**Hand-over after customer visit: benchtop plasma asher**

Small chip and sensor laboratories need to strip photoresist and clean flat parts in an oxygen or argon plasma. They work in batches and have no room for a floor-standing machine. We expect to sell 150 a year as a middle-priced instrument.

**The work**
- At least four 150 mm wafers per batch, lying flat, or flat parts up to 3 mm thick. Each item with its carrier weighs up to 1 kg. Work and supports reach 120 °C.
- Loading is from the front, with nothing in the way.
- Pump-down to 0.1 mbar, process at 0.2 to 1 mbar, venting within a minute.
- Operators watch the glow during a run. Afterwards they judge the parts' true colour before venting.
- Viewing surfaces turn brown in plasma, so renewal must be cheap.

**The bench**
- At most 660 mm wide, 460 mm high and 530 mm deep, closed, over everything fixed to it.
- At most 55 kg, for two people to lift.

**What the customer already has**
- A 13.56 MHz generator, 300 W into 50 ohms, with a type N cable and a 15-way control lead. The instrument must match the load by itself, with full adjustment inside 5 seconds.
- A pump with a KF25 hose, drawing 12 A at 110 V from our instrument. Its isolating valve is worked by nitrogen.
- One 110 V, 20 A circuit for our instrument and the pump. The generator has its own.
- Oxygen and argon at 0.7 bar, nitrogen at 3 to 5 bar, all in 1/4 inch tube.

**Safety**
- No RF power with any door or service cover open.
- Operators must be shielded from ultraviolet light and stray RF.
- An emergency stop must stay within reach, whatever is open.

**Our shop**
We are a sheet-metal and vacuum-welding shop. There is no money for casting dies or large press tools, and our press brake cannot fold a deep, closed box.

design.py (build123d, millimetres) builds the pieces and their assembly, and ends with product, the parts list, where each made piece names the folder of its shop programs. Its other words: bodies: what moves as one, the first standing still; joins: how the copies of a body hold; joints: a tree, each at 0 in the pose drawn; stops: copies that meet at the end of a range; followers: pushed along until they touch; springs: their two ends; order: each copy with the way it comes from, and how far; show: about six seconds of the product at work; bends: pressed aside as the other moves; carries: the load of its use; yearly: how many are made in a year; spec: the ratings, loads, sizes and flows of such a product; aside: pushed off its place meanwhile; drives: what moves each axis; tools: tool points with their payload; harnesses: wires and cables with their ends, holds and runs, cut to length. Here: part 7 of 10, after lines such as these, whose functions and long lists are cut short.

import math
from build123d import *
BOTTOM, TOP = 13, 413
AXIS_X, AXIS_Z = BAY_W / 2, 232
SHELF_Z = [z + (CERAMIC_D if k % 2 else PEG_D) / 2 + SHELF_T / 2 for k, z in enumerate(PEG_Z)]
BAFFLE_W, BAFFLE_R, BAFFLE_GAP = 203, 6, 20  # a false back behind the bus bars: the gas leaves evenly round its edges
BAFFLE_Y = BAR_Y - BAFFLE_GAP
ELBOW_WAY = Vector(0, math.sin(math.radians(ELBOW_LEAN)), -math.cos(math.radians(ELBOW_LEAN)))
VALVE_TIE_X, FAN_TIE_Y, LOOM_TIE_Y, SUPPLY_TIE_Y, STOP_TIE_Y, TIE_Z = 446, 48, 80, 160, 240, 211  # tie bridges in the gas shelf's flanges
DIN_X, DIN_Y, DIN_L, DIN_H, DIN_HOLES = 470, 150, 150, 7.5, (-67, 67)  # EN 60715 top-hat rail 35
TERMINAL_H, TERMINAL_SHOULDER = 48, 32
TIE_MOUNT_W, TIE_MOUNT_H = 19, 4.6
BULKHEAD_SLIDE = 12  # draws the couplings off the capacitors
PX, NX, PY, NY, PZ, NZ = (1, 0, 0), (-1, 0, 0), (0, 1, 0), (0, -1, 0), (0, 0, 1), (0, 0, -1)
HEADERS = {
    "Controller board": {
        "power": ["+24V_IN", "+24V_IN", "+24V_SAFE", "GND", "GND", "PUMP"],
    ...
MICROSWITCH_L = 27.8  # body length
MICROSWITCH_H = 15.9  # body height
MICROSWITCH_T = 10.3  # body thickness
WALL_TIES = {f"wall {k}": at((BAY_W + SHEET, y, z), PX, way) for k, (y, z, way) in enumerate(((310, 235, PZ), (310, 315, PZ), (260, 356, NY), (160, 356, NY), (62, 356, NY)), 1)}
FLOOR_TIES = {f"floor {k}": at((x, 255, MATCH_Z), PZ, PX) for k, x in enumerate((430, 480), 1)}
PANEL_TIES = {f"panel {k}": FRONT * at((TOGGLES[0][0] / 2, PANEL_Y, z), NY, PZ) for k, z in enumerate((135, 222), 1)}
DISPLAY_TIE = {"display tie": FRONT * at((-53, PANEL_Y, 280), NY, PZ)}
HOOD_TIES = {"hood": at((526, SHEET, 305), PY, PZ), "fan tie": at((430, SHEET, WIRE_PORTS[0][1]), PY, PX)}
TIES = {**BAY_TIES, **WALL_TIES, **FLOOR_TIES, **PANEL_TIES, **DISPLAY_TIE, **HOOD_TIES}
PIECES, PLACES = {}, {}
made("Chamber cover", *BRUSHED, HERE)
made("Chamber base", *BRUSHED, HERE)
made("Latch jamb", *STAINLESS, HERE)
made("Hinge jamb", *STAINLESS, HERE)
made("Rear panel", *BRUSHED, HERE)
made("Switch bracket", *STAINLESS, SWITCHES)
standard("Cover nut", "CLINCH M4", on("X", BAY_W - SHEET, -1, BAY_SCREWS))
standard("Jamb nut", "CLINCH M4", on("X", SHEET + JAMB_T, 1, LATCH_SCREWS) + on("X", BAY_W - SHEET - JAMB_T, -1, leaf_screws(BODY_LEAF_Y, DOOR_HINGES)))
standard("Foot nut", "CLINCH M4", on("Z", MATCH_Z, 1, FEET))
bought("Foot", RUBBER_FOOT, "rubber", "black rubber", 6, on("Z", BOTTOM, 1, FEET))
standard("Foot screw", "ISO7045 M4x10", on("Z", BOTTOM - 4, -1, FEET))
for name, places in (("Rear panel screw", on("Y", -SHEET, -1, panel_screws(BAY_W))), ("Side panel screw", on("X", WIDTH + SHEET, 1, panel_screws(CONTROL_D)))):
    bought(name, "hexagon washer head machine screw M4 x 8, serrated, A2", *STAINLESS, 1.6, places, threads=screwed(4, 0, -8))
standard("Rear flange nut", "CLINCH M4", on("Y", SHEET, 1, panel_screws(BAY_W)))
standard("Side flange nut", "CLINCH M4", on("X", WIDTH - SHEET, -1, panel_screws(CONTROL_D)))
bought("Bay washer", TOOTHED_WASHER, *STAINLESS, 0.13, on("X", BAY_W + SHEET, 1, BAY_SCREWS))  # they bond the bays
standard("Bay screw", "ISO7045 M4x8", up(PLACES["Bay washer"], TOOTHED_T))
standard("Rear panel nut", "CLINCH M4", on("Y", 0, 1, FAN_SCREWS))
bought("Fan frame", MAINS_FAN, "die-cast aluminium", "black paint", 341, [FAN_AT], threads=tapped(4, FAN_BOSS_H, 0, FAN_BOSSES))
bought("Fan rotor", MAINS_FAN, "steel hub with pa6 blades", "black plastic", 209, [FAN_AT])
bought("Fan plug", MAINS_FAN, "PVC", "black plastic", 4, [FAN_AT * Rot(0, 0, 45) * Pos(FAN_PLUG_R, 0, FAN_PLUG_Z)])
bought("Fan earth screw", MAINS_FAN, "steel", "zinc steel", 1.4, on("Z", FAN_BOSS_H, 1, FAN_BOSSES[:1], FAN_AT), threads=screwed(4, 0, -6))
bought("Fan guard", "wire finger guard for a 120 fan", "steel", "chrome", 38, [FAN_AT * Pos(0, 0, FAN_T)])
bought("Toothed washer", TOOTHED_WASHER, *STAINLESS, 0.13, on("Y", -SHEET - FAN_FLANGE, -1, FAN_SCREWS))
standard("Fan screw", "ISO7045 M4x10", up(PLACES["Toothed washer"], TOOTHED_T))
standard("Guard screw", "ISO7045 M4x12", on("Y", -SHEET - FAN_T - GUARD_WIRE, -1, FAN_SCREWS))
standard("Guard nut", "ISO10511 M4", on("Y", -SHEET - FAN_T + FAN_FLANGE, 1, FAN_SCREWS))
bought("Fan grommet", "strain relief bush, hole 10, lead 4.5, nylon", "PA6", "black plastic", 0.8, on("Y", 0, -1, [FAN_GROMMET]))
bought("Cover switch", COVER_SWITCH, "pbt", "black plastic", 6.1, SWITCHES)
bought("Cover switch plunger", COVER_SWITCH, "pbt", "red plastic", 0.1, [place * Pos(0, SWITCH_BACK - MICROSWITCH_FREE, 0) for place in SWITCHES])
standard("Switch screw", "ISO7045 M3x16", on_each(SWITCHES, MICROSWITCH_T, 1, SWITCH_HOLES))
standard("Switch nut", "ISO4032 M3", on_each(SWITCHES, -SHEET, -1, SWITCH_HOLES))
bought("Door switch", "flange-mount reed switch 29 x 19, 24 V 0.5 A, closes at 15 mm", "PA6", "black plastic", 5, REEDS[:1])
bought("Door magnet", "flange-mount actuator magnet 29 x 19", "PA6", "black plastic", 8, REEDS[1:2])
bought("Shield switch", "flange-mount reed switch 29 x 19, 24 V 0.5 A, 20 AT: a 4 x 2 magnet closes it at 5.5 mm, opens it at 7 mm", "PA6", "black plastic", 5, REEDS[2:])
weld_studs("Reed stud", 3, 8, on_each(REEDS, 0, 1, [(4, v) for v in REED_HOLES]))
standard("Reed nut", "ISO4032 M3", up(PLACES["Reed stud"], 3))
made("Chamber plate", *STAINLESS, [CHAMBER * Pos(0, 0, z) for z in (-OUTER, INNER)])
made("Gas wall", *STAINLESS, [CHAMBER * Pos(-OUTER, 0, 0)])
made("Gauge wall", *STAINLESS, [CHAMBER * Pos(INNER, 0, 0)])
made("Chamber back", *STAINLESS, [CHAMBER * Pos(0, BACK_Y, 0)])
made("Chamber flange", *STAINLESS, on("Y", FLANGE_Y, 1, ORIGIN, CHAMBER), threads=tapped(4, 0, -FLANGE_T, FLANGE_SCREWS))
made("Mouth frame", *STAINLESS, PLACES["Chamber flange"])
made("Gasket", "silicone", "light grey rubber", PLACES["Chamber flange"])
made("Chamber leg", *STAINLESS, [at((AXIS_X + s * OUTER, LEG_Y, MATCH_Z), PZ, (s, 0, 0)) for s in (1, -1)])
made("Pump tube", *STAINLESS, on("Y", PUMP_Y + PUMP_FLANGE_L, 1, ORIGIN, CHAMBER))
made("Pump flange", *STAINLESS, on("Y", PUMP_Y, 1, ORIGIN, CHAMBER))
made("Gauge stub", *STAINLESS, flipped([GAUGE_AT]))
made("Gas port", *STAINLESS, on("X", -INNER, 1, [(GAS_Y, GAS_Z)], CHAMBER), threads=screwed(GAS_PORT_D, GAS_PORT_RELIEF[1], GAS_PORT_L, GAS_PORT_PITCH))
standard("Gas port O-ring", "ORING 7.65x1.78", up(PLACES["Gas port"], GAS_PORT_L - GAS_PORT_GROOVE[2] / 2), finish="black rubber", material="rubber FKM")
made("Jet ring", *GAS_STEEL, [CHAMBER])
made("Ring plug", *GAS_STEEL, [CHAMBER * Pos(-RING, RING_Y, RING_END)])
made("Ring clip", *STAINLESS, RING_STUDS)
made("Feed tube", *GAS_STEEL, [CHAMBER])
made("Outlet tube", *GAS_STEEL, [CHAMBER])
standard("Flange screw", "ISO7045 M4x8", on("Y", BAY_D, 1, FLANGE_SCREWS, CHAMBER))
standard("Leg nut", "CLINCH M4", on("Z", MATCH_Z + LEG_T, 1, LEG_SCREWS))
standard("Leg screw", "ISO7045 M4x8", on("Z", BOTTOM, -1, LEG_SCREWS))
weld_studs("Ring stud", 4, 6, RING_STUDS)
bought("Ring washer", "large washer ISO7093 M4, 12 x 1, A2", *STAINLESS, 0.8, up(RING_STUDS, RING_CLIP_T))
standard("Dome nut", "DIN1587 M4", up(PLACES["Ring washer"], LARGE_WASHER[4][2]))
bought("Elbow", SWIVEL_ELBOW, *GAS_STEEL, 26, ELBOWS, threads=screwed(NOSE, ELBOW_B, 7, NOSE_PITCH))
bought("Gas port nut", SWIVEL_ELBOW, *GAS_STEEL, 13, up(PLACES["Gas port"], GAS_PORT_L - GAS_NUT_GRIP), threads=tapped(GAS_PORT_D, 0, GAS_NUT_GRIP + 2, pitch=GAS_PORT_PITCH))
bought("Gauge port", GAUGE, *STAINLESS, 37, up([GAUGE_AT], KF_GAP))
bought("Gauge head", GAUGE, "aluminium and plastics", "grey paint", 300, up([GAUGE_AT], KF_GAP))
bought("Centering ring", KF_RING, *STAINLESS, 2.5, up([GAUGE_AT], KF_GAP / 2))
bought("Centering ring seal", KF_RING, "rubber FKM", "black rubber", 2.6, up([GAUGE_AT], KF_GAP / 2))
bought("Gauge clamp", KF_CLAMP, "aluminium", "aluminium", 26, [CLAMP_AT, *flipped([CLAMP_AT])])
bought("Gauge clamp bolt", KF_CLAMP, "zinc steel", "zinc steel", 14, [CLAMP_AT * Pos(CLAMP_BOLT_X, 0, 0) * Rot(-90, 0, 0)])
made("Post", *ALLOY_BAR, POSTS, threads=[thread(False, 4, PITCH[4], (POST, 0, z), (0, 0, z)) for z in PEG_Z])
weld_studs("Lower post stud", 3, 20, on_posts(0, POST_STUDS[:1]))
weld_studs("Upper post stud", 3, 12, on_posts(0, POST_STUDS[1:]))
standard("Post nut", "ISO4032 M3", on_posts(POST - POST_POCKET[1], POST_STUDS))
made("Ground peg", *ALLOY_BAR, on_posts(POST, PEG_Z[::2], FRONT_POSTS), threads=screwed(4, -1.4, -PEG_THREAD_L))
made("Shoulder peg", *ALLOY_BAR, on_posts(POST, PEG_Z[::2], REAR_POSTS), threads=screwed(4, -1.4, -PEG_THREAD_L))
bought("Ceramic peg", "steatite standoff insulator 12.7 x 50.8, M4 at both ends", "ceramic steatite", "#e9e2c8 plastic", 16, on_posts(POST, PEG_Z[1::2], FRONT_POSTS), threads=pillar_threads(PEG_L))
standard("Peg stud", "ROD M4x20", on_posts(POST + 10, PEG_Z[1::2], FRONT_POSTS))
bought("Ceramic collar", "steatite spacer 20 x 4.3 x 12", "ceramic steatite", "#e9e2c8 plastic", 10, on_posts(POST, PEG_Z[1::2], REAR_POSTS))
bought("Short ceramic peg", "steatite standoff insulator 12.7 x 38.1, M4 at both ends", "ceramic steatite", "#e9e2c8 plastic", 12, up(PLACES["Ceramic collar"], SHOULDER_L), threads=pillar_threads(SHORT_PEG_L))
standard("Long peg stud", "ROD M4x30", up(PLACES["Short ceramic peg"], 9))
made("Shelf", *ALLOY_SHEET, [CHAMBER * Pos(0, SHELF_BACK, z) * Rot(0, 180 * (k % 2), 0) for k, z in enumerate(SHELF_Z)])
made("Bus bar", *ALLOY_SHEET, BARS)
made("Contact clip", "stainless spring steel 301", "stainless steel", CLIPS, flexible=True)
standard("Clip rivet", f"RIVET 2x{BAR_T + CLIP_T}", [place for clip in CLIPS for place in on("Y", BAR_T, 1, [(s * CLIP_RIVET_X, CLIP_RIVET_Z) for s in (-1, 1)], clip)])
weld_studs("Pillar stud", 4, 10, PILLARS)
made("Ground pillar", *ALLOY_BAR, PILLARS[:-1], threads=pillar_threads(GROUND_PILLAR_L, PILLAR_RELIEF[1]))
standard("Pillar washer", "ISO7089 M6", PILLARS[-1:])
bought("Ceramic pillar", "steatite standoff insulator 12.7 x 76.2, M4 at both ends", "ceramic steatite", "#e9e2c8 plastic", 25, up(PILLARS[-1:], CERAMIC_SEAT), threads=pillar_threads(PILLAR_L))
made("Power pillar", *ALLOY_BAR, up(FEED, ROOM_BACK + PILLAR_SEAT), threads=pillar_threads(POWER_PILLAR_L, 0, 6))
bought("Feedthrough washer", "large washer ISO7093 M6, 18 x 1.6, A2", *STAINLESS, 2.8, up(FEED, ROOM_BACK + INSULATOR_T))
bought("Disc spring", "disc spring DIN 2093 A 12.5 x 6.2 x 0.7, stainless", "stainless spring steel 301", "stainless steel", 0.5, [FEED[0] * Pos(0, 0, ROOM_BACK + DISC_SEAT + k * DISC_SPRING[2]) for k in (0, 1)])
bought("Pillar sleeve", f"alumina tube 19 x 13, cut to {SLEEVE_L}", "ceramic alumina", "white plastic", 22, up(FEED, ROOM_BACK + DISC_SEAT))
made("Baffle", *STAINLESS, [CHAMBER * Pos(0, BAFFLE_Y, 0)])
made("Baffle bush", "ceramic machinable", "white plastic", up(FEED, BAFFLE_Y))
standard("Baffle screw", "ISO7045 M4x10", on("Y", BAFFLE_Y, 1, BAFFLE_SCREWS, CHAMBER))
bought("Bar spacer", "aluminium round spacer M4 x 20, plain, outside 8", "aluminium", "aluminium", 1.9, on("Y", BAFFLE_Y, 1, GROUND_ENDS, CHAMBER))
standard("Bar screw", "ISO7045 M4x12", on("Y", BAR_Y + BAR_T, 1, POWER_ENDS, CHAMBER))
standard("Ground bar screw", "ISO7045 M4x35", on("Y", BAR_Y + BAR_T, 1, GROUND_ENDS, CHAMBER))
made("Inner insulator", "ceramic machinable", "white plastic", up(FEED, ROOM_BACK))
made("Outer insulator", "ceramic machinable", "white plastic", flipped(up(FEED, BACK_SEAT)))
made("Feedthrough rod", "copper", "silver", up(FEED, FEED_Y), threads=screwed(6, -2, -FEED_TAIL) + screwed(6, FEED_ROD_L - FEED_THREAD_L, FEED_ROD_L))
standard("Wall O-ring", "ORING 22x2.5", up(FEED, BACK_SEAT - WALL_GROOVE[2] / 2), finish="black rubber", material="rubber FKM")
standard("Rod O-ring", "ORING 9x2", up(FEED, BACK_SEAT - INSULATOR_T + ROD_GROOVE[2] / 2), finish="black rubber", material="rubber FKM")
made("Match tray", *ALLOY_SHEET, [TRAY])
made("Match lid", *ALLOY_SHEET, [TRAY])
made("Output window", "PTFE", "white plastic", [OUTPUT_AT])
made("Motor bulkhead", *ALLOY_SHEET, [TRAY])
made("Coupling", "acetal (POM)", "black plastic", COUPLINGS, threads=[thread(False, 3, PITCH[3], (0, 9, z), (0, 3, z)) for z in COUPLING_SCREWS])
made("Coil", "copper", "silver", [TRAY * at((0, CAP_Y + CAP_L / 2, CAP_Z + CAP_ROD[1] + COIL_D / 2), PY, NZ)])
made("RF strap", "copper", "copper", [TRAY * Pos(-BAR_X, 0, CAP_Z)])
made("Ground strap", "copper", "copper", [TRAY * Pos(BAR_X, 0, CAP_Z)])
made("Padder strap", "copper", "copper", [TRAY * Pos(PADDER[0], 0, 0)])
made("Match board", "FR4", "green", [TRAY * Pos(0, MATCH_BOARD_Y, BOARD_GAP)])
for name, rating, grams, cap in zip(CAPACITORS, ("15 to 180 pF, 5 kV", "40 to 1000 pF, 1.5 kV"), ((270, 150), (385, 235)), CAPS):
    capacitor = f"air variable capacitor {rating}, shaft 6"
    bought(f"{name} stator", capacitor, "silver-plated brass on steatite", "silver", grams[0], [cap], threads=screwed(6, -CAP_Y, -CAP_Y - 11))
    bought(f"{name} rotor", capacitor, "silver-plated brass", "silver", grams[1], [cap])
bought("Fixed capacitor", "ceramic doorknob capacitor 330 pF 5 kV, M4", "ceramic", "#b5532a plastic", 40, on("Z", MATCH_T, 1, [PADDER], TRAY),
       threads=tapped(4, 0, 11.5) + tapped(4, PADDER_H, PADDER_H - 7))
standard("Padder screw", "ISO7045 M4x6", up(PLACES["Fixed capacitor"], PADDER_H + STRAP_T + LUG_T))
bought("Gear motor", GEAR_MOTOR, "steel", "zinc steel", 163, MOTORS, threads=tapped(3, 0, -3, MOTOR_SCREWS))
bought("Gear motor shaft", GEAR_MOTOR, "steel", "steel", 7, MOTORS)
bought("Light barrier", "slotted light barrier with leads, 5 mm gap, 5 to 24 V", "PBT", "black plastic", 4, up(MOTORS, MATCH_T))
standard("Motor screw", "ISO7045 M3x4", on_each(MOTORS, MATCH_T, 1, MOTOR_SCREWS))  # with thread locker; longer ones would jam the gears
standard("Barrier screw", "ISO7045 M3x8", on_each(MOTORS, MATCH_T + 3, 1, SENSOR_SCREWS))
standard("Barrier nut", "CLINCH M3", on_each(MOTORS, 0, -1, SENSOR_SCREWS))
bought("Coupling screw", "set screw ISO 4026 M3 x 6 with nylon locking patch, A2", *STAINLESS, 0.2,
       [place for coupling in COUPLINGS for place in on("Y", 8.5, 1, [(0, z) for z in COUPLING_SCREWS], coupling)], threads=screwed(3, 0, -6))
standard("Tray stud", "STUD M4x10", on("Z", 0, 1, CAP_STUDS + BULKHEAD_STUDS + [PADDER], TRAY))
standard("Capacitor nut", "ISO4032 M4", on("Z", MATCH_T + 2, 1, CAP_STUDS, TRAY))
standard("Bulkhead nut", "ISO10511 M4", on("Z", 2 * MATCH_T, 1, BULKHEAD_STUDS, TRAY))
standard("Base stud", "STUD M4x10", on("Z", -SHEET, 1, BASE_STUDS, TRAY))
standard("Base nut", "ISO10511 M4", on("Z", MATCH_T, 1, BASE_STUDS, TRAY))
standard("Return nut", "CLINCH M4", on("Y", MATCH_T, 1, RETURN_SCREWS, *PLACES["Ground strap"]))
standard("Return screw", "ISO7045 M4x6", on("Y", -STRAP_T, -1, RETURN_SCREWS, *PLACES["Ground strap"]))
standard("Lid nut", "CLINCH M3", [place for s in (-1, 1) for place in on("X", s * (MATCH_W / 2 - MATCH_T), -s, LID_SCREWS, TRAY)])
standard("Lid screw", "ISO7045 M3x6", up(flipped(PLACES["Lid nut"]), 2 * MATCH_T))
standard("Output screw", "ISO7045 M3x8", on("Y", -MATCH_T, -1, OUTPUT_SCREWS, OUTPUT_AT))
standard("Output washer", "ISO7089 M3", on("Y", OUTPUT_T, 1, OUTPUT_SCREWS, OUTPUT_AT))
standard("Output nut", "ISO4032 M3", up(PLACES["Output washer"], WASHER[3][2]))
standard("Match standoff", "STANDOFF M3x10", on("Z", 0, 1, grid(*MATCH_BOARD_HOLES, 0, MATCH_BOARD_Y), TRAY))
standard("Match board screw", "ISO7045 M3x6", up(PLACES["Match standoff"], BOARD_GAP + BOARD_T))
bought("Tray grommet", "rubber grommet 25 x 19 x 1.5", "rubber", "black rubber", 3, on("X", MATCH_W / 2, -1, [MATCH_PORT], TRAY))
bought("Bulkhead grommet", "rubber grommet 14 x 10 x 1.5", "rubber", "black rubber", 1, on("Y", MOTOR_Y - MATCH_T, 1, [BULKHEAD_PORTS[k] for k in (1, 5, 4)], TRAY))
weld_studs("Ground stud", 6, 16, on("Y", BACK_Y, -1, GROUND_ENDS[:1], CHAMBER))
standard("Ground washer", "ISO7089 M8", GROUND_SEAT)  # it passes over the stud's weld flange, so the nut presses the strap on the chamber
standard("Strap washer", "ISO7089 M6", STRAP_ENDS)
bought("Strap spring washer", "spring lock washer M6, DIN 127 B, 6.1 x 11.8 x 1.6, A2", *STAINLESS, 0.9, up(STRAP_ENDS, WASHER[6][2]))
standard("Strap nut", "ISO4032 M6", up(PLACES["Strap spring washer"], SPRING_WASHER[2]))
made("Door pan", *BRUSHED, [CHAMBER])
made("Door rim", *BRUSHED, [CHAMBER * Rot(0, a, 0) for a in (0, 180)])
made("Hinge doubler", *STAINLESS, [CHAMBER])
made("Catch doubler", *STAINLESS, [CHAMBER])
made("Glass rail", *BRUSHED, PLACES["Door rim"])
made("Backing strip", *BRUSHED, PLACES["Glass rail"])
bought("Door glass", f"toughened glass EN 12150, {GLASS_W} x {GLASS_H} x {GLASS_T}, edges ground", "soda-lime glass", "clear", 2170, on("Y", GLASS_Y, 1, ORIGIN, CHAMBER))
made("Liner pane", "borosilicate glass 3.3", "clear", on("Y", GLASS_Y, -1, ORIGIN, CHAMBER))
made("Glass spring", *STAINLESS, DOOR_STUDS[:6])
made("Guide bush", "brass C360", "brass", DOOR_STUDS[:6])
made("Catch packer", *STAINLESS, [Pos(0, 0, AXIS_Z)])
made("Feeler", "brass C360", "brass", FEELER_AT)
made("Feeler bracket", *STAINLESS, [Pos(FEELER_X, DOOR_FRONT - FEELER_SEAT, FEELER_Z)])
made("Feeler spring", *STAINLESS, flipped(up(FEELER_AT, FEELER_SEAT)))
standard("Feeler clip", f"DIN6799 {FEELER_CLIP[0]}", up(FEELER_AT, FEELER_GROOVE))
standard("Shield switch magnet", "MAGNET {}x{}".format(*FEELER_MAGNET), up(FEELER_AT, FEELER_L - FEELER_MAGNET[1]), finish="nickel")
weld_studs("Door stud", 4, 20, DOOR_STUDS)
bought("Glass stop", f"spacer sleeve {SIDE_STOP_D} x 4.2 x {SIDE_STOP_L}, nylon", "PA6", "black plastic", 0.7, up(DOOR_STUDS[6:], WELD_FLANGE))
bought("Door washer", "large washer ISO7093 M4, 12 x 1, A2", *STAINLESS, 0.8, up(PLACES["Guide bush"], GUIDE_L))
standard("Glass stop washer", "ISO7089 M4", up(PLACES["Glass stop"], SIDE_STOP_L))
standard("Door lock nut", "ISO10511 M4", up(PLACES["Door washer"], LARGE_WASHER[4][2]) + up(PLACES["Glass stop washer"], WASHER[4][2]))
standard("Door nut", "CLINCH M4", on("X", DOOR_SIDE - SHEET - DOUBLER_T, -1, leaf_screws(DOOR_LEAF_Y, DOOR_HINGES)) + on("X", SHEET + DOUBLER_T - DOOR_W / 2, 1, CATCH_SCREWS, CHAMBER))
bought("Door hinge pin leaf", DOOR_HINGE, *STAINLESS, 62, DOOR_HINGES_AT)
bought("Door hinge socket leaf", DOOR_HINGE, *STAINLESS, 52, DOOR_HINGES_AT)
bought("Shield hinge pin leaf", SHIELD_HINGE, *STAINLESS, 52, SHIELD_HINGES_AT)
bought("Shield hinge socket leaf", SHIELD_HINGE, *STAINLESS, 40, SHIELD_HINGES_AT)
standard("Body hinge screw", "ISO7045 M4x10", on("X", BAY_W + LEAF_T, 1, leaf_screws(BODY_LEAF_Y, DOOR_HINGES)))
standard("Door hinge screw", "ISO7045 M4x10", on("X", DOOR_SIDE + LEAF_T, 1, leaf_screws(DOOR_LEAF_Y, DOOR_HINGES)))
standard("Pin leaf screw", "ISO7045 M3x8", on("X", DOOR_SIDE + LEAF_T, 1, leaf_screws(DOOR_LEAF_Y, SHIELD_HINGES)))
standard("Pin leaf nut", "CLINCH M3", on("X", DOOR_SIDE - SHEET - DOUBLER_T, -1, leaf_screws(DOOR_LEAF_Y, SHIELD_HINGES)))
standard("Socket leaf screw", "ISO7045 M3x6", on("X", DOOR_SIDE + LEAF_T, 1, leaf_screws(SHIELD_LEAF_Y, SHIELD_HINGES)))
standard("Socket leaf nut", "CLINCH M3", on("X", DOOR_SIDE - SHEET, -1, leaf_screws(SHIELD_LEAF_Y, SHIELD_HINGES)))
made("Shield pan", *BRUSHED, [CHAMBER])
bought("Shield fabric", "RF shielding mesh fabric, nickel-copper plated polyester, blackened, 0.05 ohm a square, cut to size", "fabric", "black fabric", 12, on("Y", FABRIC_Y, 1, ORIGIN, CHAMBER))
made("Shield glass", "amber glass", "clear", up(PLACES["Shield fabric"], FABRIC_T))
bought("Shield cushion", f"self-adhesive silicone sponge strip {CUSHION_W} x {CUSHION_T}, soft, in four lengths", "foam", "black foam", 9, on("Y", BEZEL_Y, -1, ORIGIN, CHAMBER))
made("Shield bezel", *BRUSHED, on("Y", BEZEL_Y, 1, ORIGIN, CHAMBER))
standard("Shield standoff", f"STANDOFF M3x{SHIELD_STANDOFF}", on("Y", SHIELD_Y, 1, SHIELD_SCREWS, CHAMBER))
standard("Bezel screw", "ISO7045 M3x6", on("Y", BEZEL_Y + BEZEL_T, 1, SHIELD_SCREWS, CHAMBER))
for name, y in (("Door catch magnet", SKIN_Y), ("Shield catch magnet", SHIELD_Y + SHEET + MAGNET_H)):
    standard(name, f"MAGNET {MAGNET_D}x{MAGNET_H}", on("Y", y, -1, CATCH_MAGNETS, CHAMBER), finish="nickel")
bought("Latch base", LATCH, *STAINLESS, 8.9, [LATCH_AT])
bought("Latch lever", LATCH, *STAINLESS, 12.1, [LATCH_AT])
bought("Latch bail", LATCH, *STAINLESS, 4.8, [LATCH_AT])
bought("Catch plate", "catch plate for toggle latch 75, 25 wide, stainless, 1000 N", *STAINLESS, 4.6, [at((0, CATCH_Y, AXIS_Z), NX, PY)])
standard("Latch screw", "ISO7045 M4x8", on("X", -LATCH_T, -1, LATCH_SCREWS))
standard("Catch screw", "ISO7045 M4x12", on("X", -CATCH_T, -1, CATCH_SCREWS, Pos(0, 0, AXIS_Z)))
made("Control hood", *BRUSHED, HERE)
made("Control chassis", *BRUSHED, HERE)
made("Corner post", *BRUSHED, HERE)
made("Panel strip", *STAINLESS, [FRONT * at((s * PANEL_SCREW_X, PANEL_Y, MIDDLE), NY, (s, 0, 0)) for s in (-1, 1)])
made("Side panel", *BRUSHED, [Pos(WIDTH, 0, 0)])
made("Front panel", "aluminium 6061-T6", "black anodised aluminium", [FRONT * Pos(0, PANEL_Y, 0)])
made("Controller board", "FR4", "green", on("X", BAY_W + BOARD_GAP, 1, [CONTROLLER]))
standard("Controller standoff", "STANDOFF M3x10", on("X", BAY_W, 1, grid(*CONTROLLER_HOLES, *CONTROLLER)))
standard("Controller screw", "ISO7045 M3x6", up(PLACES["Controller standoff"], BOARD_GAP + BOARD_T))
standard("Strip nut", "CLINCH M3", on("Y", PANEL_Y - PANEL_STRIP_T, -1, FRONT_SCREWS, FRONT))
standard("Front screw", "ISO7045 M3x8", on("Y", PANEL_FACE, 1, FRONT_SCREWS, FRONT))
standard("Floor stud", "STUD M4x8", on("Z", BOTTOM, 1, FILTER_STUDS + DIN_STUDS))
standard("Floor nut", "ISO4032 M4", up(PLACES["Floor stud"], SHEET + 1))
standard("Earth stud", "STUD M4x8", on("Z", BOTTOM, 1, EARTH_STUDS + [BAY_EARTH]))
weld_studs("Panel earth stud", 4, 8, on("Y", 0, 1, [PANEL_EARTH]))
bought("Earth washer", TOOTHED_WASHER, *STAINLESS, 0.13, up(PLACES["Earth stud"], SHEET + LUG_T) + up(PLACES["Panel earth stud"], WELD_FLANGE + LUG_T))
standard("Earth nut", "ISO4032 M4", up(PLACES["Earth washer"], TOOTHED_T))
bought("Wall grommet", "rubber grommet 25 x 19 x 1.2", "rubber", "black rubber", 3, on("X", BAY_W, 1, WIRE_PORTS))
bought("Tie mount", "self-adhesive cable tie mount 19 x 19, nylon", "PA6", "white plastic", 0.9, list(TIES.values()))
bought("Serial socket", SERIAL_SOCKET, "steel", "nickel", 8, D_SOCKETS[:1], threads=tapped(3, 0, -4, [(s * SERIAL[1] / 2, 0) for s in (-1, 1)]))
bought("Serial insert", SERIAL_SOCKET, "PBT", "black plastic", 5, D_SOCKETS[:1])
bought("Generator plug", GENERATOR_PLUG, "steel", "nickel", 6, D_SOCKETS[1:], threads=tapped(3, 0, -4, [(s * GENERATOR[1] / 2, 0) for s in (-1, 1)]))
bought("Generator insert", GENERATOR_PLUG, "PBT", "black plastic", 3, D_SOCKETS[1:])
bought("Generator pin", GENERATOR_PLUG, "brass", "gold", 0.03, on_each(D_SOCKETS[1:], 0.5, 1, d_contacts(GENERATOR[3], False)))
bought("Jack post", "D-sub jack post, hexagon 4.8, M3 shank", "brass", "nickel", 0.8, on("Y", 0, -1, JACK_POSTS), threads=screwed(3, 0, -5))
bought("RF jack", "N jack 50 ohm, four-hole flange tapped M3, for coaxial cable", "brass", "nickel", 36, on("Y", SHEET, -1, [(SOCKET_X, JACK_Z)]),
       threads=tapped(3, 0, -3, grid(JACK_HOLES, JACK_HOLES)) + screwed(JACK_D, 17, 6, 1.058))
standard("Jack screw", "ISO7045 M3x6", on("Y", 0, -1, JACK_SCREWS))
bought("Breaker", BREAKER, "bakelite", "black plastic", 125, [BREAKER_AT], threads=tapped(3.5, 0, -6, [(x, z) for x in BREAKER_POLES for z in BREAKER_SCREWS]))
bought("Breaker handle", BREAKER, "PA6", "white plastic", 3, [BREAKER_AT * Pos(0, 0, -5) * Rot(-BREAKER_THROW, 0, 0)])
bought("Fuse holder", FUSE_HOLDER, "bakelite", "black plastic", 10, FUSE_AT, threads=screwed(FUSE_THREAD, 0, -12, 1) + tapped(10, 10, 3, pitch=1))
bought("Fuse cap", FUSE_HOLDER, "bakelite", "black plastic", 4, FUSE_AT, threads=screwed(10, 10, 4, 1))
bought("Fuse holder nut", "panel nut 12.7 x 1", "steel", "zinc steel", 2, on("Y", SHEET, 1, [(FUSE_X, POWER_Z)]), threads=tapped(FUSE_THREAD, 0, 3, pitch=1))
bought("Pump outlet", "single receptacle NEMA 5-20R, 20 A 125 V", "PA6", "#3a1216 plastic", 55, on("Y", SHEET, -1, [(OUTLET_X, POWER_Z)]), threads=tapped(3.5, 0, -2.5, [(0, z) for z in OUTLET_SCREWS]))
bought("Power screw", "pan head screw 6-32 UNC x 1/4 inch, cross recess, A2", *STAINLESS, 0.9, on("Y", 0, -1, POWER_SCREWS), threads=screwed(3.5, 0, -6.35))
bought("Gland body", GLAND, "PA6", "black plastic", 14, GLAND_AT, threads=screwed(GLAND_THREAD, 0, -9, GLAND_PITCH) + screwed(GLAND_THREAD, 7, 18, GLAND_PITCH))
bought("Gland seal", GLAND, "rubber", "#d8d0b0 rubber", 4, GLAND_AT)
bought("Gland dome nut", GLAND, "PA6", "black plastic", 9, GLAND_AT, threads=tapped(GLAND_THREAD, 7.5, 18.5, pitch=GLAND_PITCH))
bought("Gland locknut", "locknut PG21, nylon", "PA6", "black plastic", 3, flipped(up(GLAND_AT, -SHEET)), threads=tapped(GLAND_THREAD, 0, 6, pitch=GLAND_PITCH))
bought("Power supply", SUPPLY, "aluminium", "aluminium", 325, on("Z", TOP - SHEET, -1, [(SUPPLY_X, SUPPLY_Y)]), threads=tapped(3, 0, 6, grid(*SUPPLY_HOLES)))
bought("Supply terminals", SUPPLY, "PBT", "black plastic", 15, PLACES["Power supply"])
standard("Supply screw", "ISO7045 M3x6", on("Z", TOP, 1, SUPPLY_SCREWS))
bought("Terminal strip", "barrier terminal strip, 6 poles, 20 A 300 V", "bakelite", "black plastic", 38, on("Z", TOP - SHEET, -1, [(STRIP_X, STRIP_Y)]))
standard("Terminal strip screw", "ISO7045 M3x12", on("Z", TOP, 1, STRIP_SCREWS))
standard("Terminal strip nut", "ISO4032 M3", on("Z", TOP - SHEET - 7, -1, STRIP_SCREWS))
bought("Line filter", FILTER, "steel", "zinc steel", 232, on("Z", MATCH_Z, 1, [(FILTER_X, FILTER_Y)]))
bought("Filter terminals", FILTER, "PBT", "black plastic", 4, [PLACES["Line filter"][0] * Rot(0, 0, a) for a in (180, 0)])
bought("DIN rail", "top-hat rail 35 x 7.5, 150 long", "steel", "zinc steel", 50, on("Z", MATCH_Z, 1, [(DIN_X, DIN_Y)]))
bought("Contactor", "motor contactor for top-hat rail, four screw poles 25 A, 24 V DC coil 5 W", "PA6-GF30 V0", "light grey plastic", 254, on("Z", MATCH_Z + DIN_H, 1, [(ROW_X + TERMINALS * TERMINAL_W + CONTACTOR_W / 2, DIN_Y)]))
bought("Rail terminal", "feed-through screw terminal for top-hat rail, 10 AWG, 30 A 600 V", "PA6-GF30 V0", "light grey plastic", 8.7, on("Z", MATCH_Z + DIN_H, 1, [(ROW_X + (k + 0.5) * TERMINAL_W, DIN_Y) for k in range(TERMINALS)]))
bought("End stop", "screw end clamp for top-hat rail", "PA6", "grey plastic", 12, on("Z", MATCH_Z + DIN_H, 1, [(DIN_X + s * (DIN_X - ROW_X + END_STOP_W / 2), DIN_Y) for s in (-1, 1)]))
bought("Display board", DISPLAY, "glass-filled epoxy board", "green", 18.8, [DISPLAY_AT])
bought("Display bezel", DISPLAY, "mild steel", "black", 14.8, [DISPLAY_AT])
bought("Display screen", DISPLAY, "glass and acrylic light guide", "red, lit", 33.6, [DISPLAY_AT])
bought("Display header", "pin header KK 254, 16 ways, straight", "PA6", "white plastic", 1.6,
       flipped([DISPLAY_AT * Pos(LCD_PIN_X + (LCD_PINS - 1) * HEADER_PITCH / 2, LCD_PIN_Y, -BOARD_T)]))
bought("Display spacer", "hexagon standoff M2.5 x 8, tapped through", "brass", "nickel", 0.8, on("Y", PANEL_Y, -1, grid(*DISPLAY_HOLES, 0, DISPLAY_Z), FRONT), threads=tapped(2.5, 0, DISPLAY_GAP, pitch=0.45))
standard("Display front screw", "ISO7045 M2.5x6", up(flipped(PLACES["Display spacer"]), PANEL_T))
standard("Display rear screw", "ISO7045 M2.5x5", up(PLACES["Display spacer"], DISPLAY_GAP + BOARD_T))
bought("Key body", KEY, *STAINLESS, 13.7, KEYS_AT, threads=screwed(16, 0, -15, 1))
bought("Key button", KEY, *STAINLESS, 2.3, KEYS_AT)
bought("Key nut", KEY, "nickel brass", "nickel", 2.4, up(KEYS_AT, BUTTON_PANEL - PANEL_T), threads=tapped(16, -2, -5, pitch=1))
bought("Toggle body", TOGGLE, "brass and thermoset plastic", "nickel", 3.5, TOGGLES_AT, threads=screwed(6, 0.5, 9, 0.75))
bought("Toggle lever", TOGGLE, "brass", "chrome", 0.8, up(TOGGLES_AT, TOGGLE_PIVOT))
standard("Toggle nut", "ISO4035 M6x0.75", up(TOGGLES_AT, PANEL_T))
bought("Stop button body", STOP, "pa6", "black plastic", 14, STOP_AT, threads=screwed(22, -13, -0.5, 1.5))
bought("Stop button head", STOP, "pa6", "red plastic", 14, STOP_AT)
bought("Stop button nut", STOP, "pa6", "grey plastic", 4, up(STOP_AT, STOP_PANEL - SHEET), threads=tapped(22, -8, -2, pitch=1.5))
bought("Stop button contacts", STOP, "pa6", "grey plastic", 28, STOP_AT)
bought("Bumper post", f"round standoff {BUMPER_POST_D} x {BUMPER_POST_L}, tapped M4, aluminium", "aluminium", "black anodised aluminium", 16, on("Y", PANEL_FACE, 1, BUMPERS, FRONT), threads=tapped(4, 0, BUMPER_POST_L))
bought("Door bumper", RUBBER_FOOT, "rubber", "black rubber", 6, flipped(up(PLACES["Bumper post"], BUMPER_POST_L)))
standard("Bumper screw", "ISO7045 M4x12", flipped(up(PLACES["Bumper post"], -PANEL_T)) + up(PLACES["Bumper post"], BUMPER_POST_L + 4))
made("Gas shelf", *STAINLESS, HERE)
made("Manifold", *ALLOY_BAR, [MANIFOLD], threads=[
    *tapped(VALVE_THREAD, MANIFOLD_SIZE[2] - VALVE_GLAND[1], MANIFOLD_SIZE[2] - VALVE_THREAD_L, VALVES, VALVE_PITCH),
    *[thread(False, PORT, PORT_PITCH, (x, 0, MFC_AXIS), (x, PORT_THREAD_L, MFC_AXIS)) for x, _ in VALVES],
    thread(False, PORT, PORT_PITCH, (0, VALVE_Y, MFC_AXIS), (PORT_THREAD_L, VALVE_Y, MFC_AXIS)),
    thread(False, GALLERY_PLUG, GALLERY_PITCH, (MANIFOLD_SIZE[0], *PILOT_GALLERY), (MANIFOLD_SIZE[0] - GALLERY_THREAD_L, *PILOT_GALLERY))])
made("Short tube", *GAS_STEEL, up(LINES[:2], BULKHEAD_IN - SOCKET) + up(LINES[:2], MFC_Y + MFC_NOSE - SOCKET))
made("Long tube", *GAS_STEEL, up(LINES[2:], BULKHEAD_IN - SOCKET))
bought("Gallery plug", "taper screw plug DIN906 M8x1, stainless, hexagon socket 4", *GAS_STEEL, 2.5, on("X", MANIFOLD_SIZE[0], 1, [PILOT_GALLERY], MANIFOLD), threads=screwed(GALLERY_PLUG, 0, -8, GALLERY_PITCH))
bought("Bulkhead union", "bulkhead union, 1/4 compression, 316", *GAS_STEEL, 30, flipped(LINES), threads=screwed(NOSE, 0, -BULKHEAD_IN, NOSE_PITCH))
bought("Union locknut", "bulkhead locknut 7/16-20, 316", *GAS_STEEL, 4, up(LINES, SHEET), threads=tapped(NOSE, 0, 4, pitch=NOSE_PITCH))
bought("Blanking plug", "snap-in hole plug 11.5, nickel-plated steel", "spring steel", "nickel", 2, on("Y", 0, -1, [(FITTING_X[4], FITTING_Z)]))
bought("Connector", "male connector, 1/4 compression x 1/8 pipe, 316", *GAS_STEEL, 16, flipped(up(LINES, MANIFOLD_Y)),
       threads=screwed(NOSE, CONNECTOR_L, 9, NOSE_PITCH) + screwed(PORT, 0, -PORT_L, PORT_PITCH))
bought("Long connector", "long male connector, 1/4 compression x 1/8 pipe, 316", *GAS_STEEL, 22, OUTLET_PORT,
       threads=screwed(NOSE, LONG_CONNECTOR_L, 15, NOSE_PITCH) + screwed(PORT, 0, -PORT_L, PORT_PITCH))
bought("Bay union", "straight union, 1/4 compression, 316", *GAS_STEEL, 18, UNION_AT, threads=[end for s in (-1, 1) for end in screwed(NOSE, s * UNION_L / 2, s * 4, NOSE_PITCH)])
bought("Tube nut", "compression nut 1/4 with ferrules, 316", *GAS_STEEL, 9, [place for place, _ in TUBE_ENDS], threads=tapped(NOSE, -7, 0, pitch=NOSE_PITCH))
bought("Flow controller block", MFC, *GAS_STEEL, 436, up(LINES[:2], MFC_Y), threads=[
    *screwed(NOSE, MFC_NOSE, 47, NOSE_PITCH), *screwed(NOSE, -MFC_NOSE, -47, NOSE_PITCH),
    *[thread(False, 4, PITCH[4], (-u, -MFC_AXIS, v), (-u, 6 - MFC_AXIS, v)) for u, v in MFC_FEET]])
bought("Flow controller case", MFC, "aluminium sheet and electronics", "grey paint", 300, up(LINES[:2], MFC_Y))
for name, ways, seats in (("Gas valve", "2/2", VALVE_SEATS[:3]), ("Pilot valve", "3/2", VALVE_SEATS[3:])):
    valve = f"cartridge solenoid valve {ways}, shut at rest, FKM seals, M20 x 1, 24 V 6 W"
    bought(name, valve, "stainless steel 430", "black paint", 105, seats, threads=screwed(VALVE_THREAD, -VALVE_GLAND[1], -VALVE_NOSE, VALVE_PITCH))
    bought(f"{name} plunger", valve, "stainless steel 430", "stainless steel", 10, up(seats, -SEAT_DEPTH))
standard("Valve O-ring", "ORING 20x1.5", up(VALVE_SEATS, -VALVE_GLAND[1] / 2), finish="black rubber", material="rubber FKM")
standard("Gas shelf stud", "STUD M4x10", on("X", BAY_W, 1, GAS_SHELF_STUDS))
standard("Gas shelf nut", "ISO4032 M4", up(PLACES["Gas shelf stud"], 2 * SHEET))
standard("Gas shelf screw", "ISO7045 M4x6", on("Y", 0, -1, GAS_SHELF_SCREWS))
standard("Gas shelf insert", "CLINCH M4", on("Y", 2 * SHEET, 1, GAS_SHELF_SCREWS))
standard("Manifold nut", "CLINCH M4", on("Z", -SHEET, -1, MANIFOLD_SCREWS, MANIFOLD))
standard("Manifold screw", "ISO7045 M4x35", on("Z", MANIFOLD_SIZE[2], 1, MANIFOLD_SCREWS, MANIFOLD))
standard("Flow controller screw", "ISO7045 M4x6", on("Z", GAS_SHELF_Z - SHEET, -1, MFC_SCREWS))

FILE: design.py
# ---- Product
def copies(*names):
    """Every copy of the pieces named; a copy's own name stands for itself."""
    return [copy for name in names for copy in ([f"{name}-{k + 1}" for k in range(len(PLACES[name]))] if name in PLACES else [name])]


def some(name, *numbers):
    return [f"{name}-{k}" for k in numbers]


def mounts(ties):
    return [f"Tie mount-{list(TIES).index(name) + 1}" for name in ties]


def joined(how, name, *hosts):
    """Joins each copy to one host, or each to its own."""
    parts, hosts = copies(name), copies(*hosts)
    return [[part, hosts[k * len(hosts) // len(parts)], how] for k, part in enumerate(parts)]


def put(way, travel, *names):
    return {"put": copies(*names), "from": list(way), "travel": travel}


def each(way, travel, *names):
    return [put(way, travel, name) for name in names]


def lead_in(path, *names):
    return {"put": copies(*names), "path": [list(move) for move in path]}


def hinge(name, on, point, axis, span=None, **more):
    return {"name": name, "type": "hinge", "on": on, "moves": name, "at": list(point), "axis": list(axis), **({"range": list(span)} if span else {}), **more}


def slide(name, on, point, axis, span, **more):
    return {**hinge(name, on, point, axis, span, **more), "type": "slide"}


SHELF_NAMES = [f"shelf {k + 1}" for k in range(len(SHELF_Z))]
CAP_NAMES = ["tune", "load"]
VALVE_UNITS = dict(zip(("gas 1 valve", "gas 2 valve", "vent valve", "pilot valve"), zip(copies("Gas valve", "Pilot valve"), copies("Gas valve plunger", "Pilot valve plunger"))))
KEY_NAMES = [f"{key} key" for key in ("up", "down", "set", "left", "right", "program", "halt", "start")]
TOGGLE_NAMES = ["tune switch", "mode switch", "load switch"]
DEAD_CENTRE = -0.12  # the latch draws the door in this far as it passes centre
UNLATCHING = [{"latch": 0, "bail": 0}, {"latch": 60, "bail": 43.5}, {"latch": 105, "bail": 86}, {"latch": 105, "bail": 130}]  # the bail slides out from under the hook, then lifts
UNLATCHED = UNLATCHING[-1]

FLANGE_NUTS = {  # each sheet's share of the service panels' clinch nuts
    "Chamber base": some("Rear flange nut", 1, 7, 9), "Chamber cover": some("Rear flange nut", 2, 3, 4, 5, 6, 8, 10),
    "Control chassis": some("Side flange nut", 7, 9), "Corner post": some("Side flange nut", 4, 5, 6), "Control hood": some("Side flange nut", 1, 2, 3, 8, 10)}

COVER_STEPS = [
    put(PZ, 20, "Chamber cover"), put(NX, 10, "Cover nut"), put(PY, 10, *FLANGE_NUTS["Chamber cover"]),
    {"group": "latch jamb", "steps": [put(PZ, 20, "Latch jamb"), put(PX, 10, *some("Jamb nut", 1, 2)), put(NY, 20, *some("Reed stud", 1, 2, 5, 6))]}, put(NZ, TOP, "@latch jamb"),
    {"group": "hinge jamb", "steps": [put(PZ, 20, "Hinge jamb"), put(NX, 10, *some("Jamb nut", 3, 4, 5, 6))]}, put(NZ, TOP, "@hinge jamb")]

CHAMBER_STEPS = [
    put(PZ, 20, "Chamber plate-1"), put(PZ, 20, "Ring stud-1", "Ring stud-2"),
    put(NX, 20, "Gas wall"), put(PX, 30, "Ring stud-5", *some("Lower post stud", 1, 2), *some("Upper post stud", 1, 2)),
    put(PX, 20, "Gauge wall"), put(NX, 30, *some("Lower post stud", 3, 4), *some("Upper post stud", 3, 4)), put(PX, 30, "Gauge stub"),
    put(NY, 20, "Chamber back"), put(PY, 20, "Pillar stud"), *each(NY, 30, "Ground stud", "Pump tube", "Pump flange"),
    {"group": "roof", "steps": [put(PZ, 20, "Chamber plate-2"), put(NZ, 20, "Ring stud-3", "Ring stud-4")]}, put(PZ, 20, "@roof"), put(PY, 30, "Chamber flange"),
    *[{"group": f"leg {k}", "steps": [put(PZ, 20, f"Chamber leg-{k}"), put(PZ, 10, f"Leg nut-{k}")]} for k in (1, 2)], *each(NZ, 40, "@leg 1", "@leg 2"),
    put(NX, 30, "Gas port"), put(NY, 400, "Feed tube"),
    # The bare weldment has its seats finished, and is passivated and leak-tested, before anything goes in
    put(PX, 12, "Gas port O-ring"),
    {"group": "jet ring", "steps": [
        put(PY, 20, "Jet ring"), put(NZ, 10, "Ring plug"), put(PZ, 20, *some("Ring clip", 1, 2)), put(NZ, 20, *some("Ring clip", 3, 4)), put(PX, 12, "Ring clip-5"),
        put(PY, 20, "Mouth frame"), put(-ELBOW_WAY, 30, "Tube nut-1"), put(-ELBOW_WAY, 30, "Elbow", "Gas port nut")]},
    put(PY, 150, "@jet ring"),  # the swivel nut is run back, then tightened ahead of the dome nuts
    *[put(way, 12, *some(name, *studs)) for name in ("Ring washer", "Dome nut") for way, studs in ((PZ, (1, 2)), (NZ, (3, 4)), (PX, (5,)))],
    *each(PX, 30, "Tube nut-2", "Bay union"),
    *each(NY, 60, "Wall O-ring", "Outer insulator", "Rod O-ring", "Feedthrough rod"),
    lead_in([(0, 40, 0), (50, 0, 50), (0, 290, 0)], "Inner insulator"), *each(PY, 330, "Feedthrough washer", *copies("Disc spring"), "Power pillar", "Ground pillar", "Pillar washer"),
    {**lead_in([(0, 10, 0), (-15, 0, 0), (0, 280, 0)], "Baffle"), "turn": {"at": [AXIS_X + BAFFLE_W / 2, BAFFLE_Y, AXIS_Z], "axis": list(NZ), "angle": 40}},  # aslant past the gas elbow
    *each(PY, 330, "Baffle screw", "Pillar sleeve", "Ceramic pillar", "Bar spacer"), lead_in([(0, 40, 0), (50, 0, 50), (0, 240, 0)], "Baffle bush"),
    lead_in([(30, 0, 0), (0, 250, 0)], *some("Post", 1, 2)), lead_in([(-30, 0, 0), (0, 250, 0)], *some("Post", 3, 4)),
    put(PX, 30, *some("Post nut", 1, 2, 3, 4)), put(NX, 30, *some("Post nut", 5, 6, 7, 8)),
    *[step for k, (bar, levels) in enumerate((("power bar", (2, 4)), ("ground bar", (1, 3, 5)))) for step in (
        {"group": bar, "steps": [put(PY, 20, f"Bus bar-{k + 1}"), put(NY, 20, *some("Contact clip", *levels)), put(PY, 20, *[f"Clip rivet-{2 * n - m}" for n in levels for m in (1, 0)])]},
        lead_in([(0, 20, 0), (20 - 40 * k, 0, -4), (0, 240, 0)], f"@{bar}"))],
    put(PY, 30, "Bar screw", "Ground bar screw"),
    *[put(way, 35, *copies(name)[k * len(PLACES[name]) // 2:(k + 1) * len(PLACES[name]) // 2]) for k, way in enumerate((PX, NX))
      for name in ("Shoulder peg", "Long peg stud", "Ceramic collar", "Short ceramic peg", "Ground peg", "Peg stud", "Ceramic peg")]]

MATCH_STEPS = [
    put(PZ, 20, "Match tray"), put(NZ, 20, "Tray stud", "Match standoff"), put(PY, 10, "Return nut"), put(PX, 10, *some("Lid nut", 1, 2)), put(NX, 10, *some("Lid nut", 3, 4)),
    put(NX, 20, "Tray grommet"),
    put(PZ, 90, "Capacitor stator-1", "Capacitor rotor-1", "Output window"),  # the window is slipped over the terminal
    put(NY, 20, "Output screw"), *[lead_in([(0, 6, 0), (0, 0, 60)], name) for name in ("Output washer", "Output nut")], put(PZ, 90, "Load capacitor stator", "Load capacitor rotor"),
    *each(PZ, 90, "Capacitor nut", "Fixed capacitor", "Coil", "Padder strap"),
    {"group": "motors", "steps": [
        put(PZ, 20, "Motor bulkhead"), put(PY, 10, "Barrier nut", "Bulkhead grommet"), *[put(PY, 40, f"Gear motor-{k}", f"Gear motor shaft-{k}") for k in (1, 2)],
        *each(NY, 30, "Motor screw", "Coupling"), put(PZ, 20, *some("Coupling screw", 2, 4)), put(PZ, 30, "Light barrier"), put(NY, 20, "Barrier screw")]},
    lead_in([(0, BULKHEAD_SLIDE, 0), (0, 0, 90)], "@motors"), put(PZ, 80, "Bulkhead nut", *some("Coupling screw", 1, 3)),
    put(PZ, 80, "Match board"), put(PZ, 80, "Match board screw", "Padder screw"), put(PZ, 80, "Match lid"), put(NX, 20, *some("Lid screw", 1, 2)), put(PX, 20, *some("Lid screw", 3, 4))]

FRONT_PANEL_STEPS = [
    put(PY, 20, "Front panel"), put(NY, 20, "Display spacer"), put(PY, 20, "Display front screw", "Bumper post"),
    put(NY, 20, *some("Bumper screw", 1, 2)), put(PY, 20, "Door bumper"), put(PY, 30, *some("Bumper screw", 3, 4)),
    put(NY, 30, "Display board", "Display bezel", "Display screen"), put(NY, 20, "Display rear screw", "Display header", *mounts(PANEL_TIES | DISPLAY_TIE)),
    *[put(PY, 50, *unit) for unit in zip(copies("Key body"), copies("Key button"))], put(NY, 50, "Key nut"),
    *[put(NY, 40, *unit) for unit in zip(copies("Toggle body"), copies("Toggle lever"))], put(PY, 30, "Toggle nut")]


def gas_line(tube, *nuts):
    """A straight tube takes both its nuts, and is pushed into the fitting ahead of it."""
    group = tube.lower()
    return [{"group": group, "steps": [put(PY, 20, tube), put(NY, 30, f"Tube nut-{nuts[0]}"), put(PY, 30, f"Tube nut-{nuts[1]}")]}, lead_in([(0, -12, 0), (0, 0, 30), (0, 20, 0), (220, 0, 0)], f"@{group}")]


CONTROL_STEPS = [
    put(PZ, 20, "Control chassis"), put(NX, 10, *FLANGE_NUTS["Control chassis"]),
    put(PZ, 20, *some("Foot nut", 5, 6), *some("Switch bracket", 2, 3)), put(NZ, 30, "Floor stud", *some("Earth stud", 1, 2, 3)), put(NX, 30, "Gas shelf stud", "Controller standoff"),
    *[{"group": f"strip {k + 1}", "steps": [put(PZ, 20, f"Panel strip-{k + 1}"), put(NY, 10, *copies("Strip nut")[3 * k:3 * k + 3])]} for k in (0, 1)],
    *[{"group": sheet.lower(), "steps": [put(PZ, 20, sheet), put(NX, 10, *FLANGE_NUTS[sheet])]} for sheet in ("Corner post", "Control hood")],
    put(PZ, 20, "@corner post"), lead_in([(20, 0, 0), (0, 0, 420)], "@strip 1"), put(PZ, 420, "@strip 2"), put(PZ, 420, "@control hood"),
    put(NZ, 20, *some("Foot", 5, 6)), put(NZ, 20, *some("Foot screw", 5, 6)),
    lead_in([(0, 0, -25), (220, 0, 0)], "Power supply", "Supply terminals"), put(NZ, 25, "Terminal strip"), put(PZ, 20, "Supply screw", "Terminal strip screw"), put(NZ, 20, "Terminal strip nut"),
    put(PY, 30, "Serial socket", "Serial insert"), put(PY, 30, "Generator plug", "Generator insert", "Generator pin"), put(PY, 30, "RF jack", "Pump outlet"), lead_in([(0, 40, 0), (220, 0, 0)], "Breaker", "Breaker handle"),
    put(NY, 20, "Jack post", "Jack screw", "Power screw", "Blanking plug"),
    put(NY, 60, "Fuse holder", "Fuse cap"), put(PY, 60, "Fuse holder nut"), put(NY, 30, "Gland body", "Gland seal", "Gland dome nut"), lead_in([(0, 20, 0), (0, 10, 18), (220, 0, 0)], "Gland locknut"),
    {"group": "gas shelf", "steps": [put(PZ, 20, "Gas shelf"), put(PY, 10, "Gas shelf insert"), put(NZ, 10, "Manifold nut")]},
    lead_in([(15, 0, 0), (0, 25, 0), (220, 0, 0)], "@gas shelf"), lead_in([(12, 0, 0), (0, 0, -25), (220, 0, 0)], "Gas shelf nut"), put(NY, 40, "Gas shelf screw"),
    {"group": "valve block", "steps": [
        put(PZ, 20, "Manifold"), put(PX, 20, "Gallery plug"), put(NY, 20, "Connector"), put(PZ, 20, "Valve O-ring"), *[put(PZ, 30, *unit) for unit in VALVE_UNITS.values()]]},
    lead_in([(0, 15, 0), (220, 0, 0)], "@valve block"), lead_in([(0, 0, 85), (220, 0, 0)], "Manifold screw"), put(NX, 30, "Long connector"),
    {"group": "outlet tube", "steps": [put(PZ, 20, "Outlet tube"), put(PX, 30, "Tube nut-3"), put(NX, 30, "Tube nut-16")]}, put(NX, 30, "@outlet tube"),
    # Each line is built rearward from the manifold and closed by its bulkhead union, so one flow controller comes out with the other lines shut
    *gas_line("Short tube-3", 10, 12), *gas_line("Short tube-4", 11, 13), *gas_line("Long tube-1", 6, 14), *gas_line("Long tube-2", 7, 15),
    *[lead_in([(0, -15, 0), (0, 0, 25), (220, 0, 0)], f"Flow controller block-{k}", f"Flow controller case-{k}") for k in (1, 2)], lead_in([(0, 0, -27), (220, 0, 0)], "Flow controller screw"),
    *gas_line("Short tube-1", 4, 8), *gas_line("Short tube-2", 5, 9), lead_in([(0, 6, 0), (0, 0, 22), (0, 22, 0), (220, 0, 0)], "Union locknut"), put(NY, 40, "Bulkhead union"),
    {"group": "terminal row", "steps": [put(PZ, 20, "DIN rail"), *each(PX, DIN_L, "End stop-1", *copies("Rail terminal", "Contactor"), "End stop-2")]},
    put(PZ, 30, "Line filter", "Filter terminals"), lead_in([(0, 0, 30), (220, 0, 0)], "@terminal row"), lead_in([(0, 0, 48), (220, 0, 0)], *some("Floor nut", 1, 2), *some("Earth washer", 1, 2, 3)),
    lead_in([(0, 0, 48), (220, 0, 0)], *some("Earth nut", 1, 2, 3)), lead_in([(0, 0, 120), (220, 0, 0)], *some("Floor nut", 3, 4)),
    lead_in([(50, 0, 0), (0, 200, 0)], "Controller board"),
    lead_in([(25, 0, 0), (0, 30, 0), (220, 0, 0)], *some("Controller screw", 1, 2)), put(PX, 220, *some("Controller screw", 3, 4)),
    put(PX, 15, "Wall grommet", *mounts(WALL_TIES)), put(PZ, 20, *mounts(FLOOR_TIES)), put(PY, 20, *mounts(HOOD_TIES)),
    put(PZ, 50, "Stop button body", "Stop button head"), *[lead_in([(0, 0, -25), (220, 0, 0)], part) for part in ("Stop button nut", "Stop button contacts")],
    put(NX, 12, "Cover switch-3", "Cover switch plunger-3"), put(NX, 20, *some("Switch screw", 5, 6)), put(PX, 15, *some("Switch nut", 5, 6)),
    {"group": "front panel", "steps": FRONT_PANEL_STEPS}, put(PY, 80, "@front panel"), put(PY, 20, "Front screw")]

DOOR_STEPS = [
    put(PY, 20, "Door pan"),
    {"group": "hinge doubler", "steps": [put(PX, 20, "Hinge doubler"), put(NX, 20, *some("Door nut", 1, 2, 3, 4), "Pin leaf nut")]}, lead_in([(-20, 0, 0), (0, -40, 0)], "@hinge doubler"),
    {"group": "catch doubler", "steps": [put(NX, 20, "Catch doubler"), put(PX, 20, *some("Door nut", 5, 6), *some("Reed stud", 3, 4))]}, lead_in([(20, 0, 0), (0, -40, 0)], "@catch doubler"),
    lead_in([(20, 0, 0), (0, -40, 0)], "Feeler bracket"),
    put(NY, 20, "Door rim"), put(NY, 40, "Door stud"), *[lead_in([(15, 0, 0), (0, -40, 0)], *parts) for parts in (["Door magnet"], some("Reed nut", 3, 4))],
    lead_in([(20, 0, 0), (0, -40, 0)], "Feeler spring"), {"group": "feeler", "steps": [put(PY, 20, "Feeler"), put(NY, 10, "Shield switch magnet")]}, put(PY, 40, "@feeler"),
    lead_in([(20, 0, 0), (0, -40, 0)], "Feeler clip"), lead_in([(0, -10, 0), (20, 0, 0), (0, -40, 0)], "Door catch magnet"), *each(NY, 40, "Guide bush", "Glass spring", "Glass stop"),
    *[{"group": f"rail {k}", "steps": [put(NY, 20, f"Backing strip-{k}"), put(NY, 20, f"Glass rail-{k}")]} for k in (1, 2)],
    {"group": "window", "steps": [*each(NY, 20, "Door glass", "Liner pane"), put(PZ, 30, "@rail 1"), put(NZ, 30, "@rail 2")]},
    *each(NY, 40, "@window", "Door washer", "Glass stop washer", "Door lock nut"), *each(NX, 20, "Catch packer", "Catch plate", "Catch screw"),
    *each(PX, 20, "Door hinge socket leaf", "Door hinge screw", "Shield hinge pin leaf", "Pin leaf screw")]

SHIELD_STEPS = [
    put(PY, 20, "Shield pan"), put(NY, 20, "Shield standoff"), put(NX, 5, "Socket leaf nut"),
    *each(PY, 30, "Shield catch magnet", "Shield fabric", "Shield glass"),
    {"group": "bezel", "steps": [put(PY, 20, "Shield bezel"), put(NY, 20, "Shield cushion")]}, *each(PY, 30, "@bezel", "Bezel screw"), *each(PX, 20, "Shield hinge socket leaf", "Socket leaf screw")]

REAR_PANEL_STEPS = [
    put(NY, 20, "Rear panel"), put(PY, 10, "Rear panel nut", "Panel earth stud"), *each(PY, 10, "Earth washer-5", "Earth nut-5"), put(NY, 20, "Fan grommet"),
    put(NY, 30, "Fan frame", "Fan rotor", "Fan plug", "Fan earth screw"),
    *[lead_in([(0, -12, 0), (x, 0, 0)], *some(name, *pair)) for name in ("Toothed washer", "Fan screw") for x, pair in ((-20, (1, 2)), (20, (3, 4)))],
    *each(NY, 30, "Fan guard", "Guard screw"),
    lead_in([(0, 10, 0), (-20, 0, 0)], *some("Guard nut", 1, 2)), lead_in([(0, 10, 0), (20, 0, 0)], *some("Guard nut", 3, 4))]

# Supplies and loads
#   110 V 20 A, from the cord through the breaker and the line filter to the contactor, which feeds the pump outlet (12 A)
#   110 V through the 2 A fuse to the terminal strip: the fan (0.2 A) and the power supply. All ahead of the fuse and the strip is AWG12,
#     and the two like wires in each of the contactor's inlets share a twin ferrule
#   24 V 4 A from the power supply by the rail terminals to the controller board: both flow controllers (0.17 A each), the gauge and, at 5 V, display, keys and toggles
#   24 V behind the stop button: the four valves (0.25 A each), the contactor's coil (0.2 A) and the match board (0.6 A),
#     whose two bridges turn the gear motors (12 V 0.5 A) between the light barriers' edges
#   24 V interlock loop through the stop button, the three cover switches and both doors' switches to one relay, and on through a diode and the gauge's
#     set point to a second: their contacts in series enable the generator at its plug
#   13.56 MHz, 300 W (2.5 A) from the generator outside, by the RF jack, the coaxial cable and the match board to the load capacitor
def terminals(name, by, points, out, row=PX, k=0):
    """An end of single wires on a piece; the points are in that piece's coordinates."""
    pins = [(PLACES[name][k] * Pos(*point)).position for point in points]
    return {"on": f"{name}-{k + 1}", "by": by, "at": list(sum(pins, Vector()) / len(pins)), "out": list(out), "row": list(row), "pins": {str(n): list(pin) for n, pin in enumerate(pins, 1)}}


def both_poles(a, b, size, amps, stage):
    return [[f"L {stage}", f"{a}.1", f"{b}.1", f"{size} black", amps], [f"N {stage}", f"{a}.2", f"{b}.2", f"{size} white", amps]]


def shelf_tie(x, y):
    return {"tie": "Gas shelf-1", "at": [x, y, TIE_Z], "along": list(PZ)}


def tied(bundle, *names):
    """A tie on each of these mounts, round a bundle of this diameter."""
    return {name: {"tie": mount, "at": list((TIES[name] * Pos(0, 0, TIE_MOUNT_H + bundle / 2)).position), "along": list(TIES[name].x_axis.direction)} for name, mount in zip(names, mounts(names))}


def breakout(point, along):
    return {"at": list(point), "along": list(along)}


def socket(name, by, point, out, row, k=0, **more):
    """A plug on a bought unit, or the unit's own leads; the point is in that unit's coordinates."""
    return {"on": f"{name}-{k + 1}", "by": by, "at": list((PLACES[name][k] * Pos(*point)).position), "out": list(out), "row": list(row), **more}


def plug(header, **more):
    board = next(board for board in HEADERS if header in HEADERS[board])
    return {header: {"board": f"{board}-1", "ref": f"J{list(HEADERS[board]).index(header) + 1}", **more}}


def wire(net, a, b, size, amps=0.02):
    colour = "red" if net.startswith("+") else "black" if net == "GND" else "orange" if net.startswith("LOOP") else "yellow" if net.endswith("_B") else "violet"
    return [net, a, b, f"{size} {colour}", amps]


def fan_out(header, size, targets, amps=0.02):
    """A wire from each pin of a board's header."""
    nets = next(headers[header] for headers in HEADERS.values() if header in headers)
    return [wire(net, f"{header}.{k}", target, size, amps) for k, (net, target) in enumerate(zip(nets, targets, strict=True), 1)]


def pins(end, *numbers):
    return [f"{end}.{k}" for k in numbers]


def branches(hold, ends, *lengths):
    return [[hold, length, end] for end, length in zip(ends, lengths, strict=True)]


def rail_ends(side, *numbers):
    """Ferrules in the rail terminals, at their rear (-1) or front (1)."""
    return {f"terminal {k}": terminals("Rail terminal", "ferrule", [(0, side * TERMINAL_H / 2, TERMINAL_SHOULDER / 2)], (0, side, 0), k=k - 1) for k in numbers}


def switch_ends(k, inward, **more):
    """Push-on terminals on a cover switch's common and normally open tabs."""
    return {"common": terminals("Cover switch", "spade 4.8", [(-9, -MICROSWITCH_H / 2, MICROSWITCH_T / 2)], inward, PZ, k) | more,
            "contact": terminals("Cover switch", "spade 4.8", [(MICROSWITCH_L / 2, -1.5, MICROSWITCH_T / 2)], PZ, inward, k) | more}
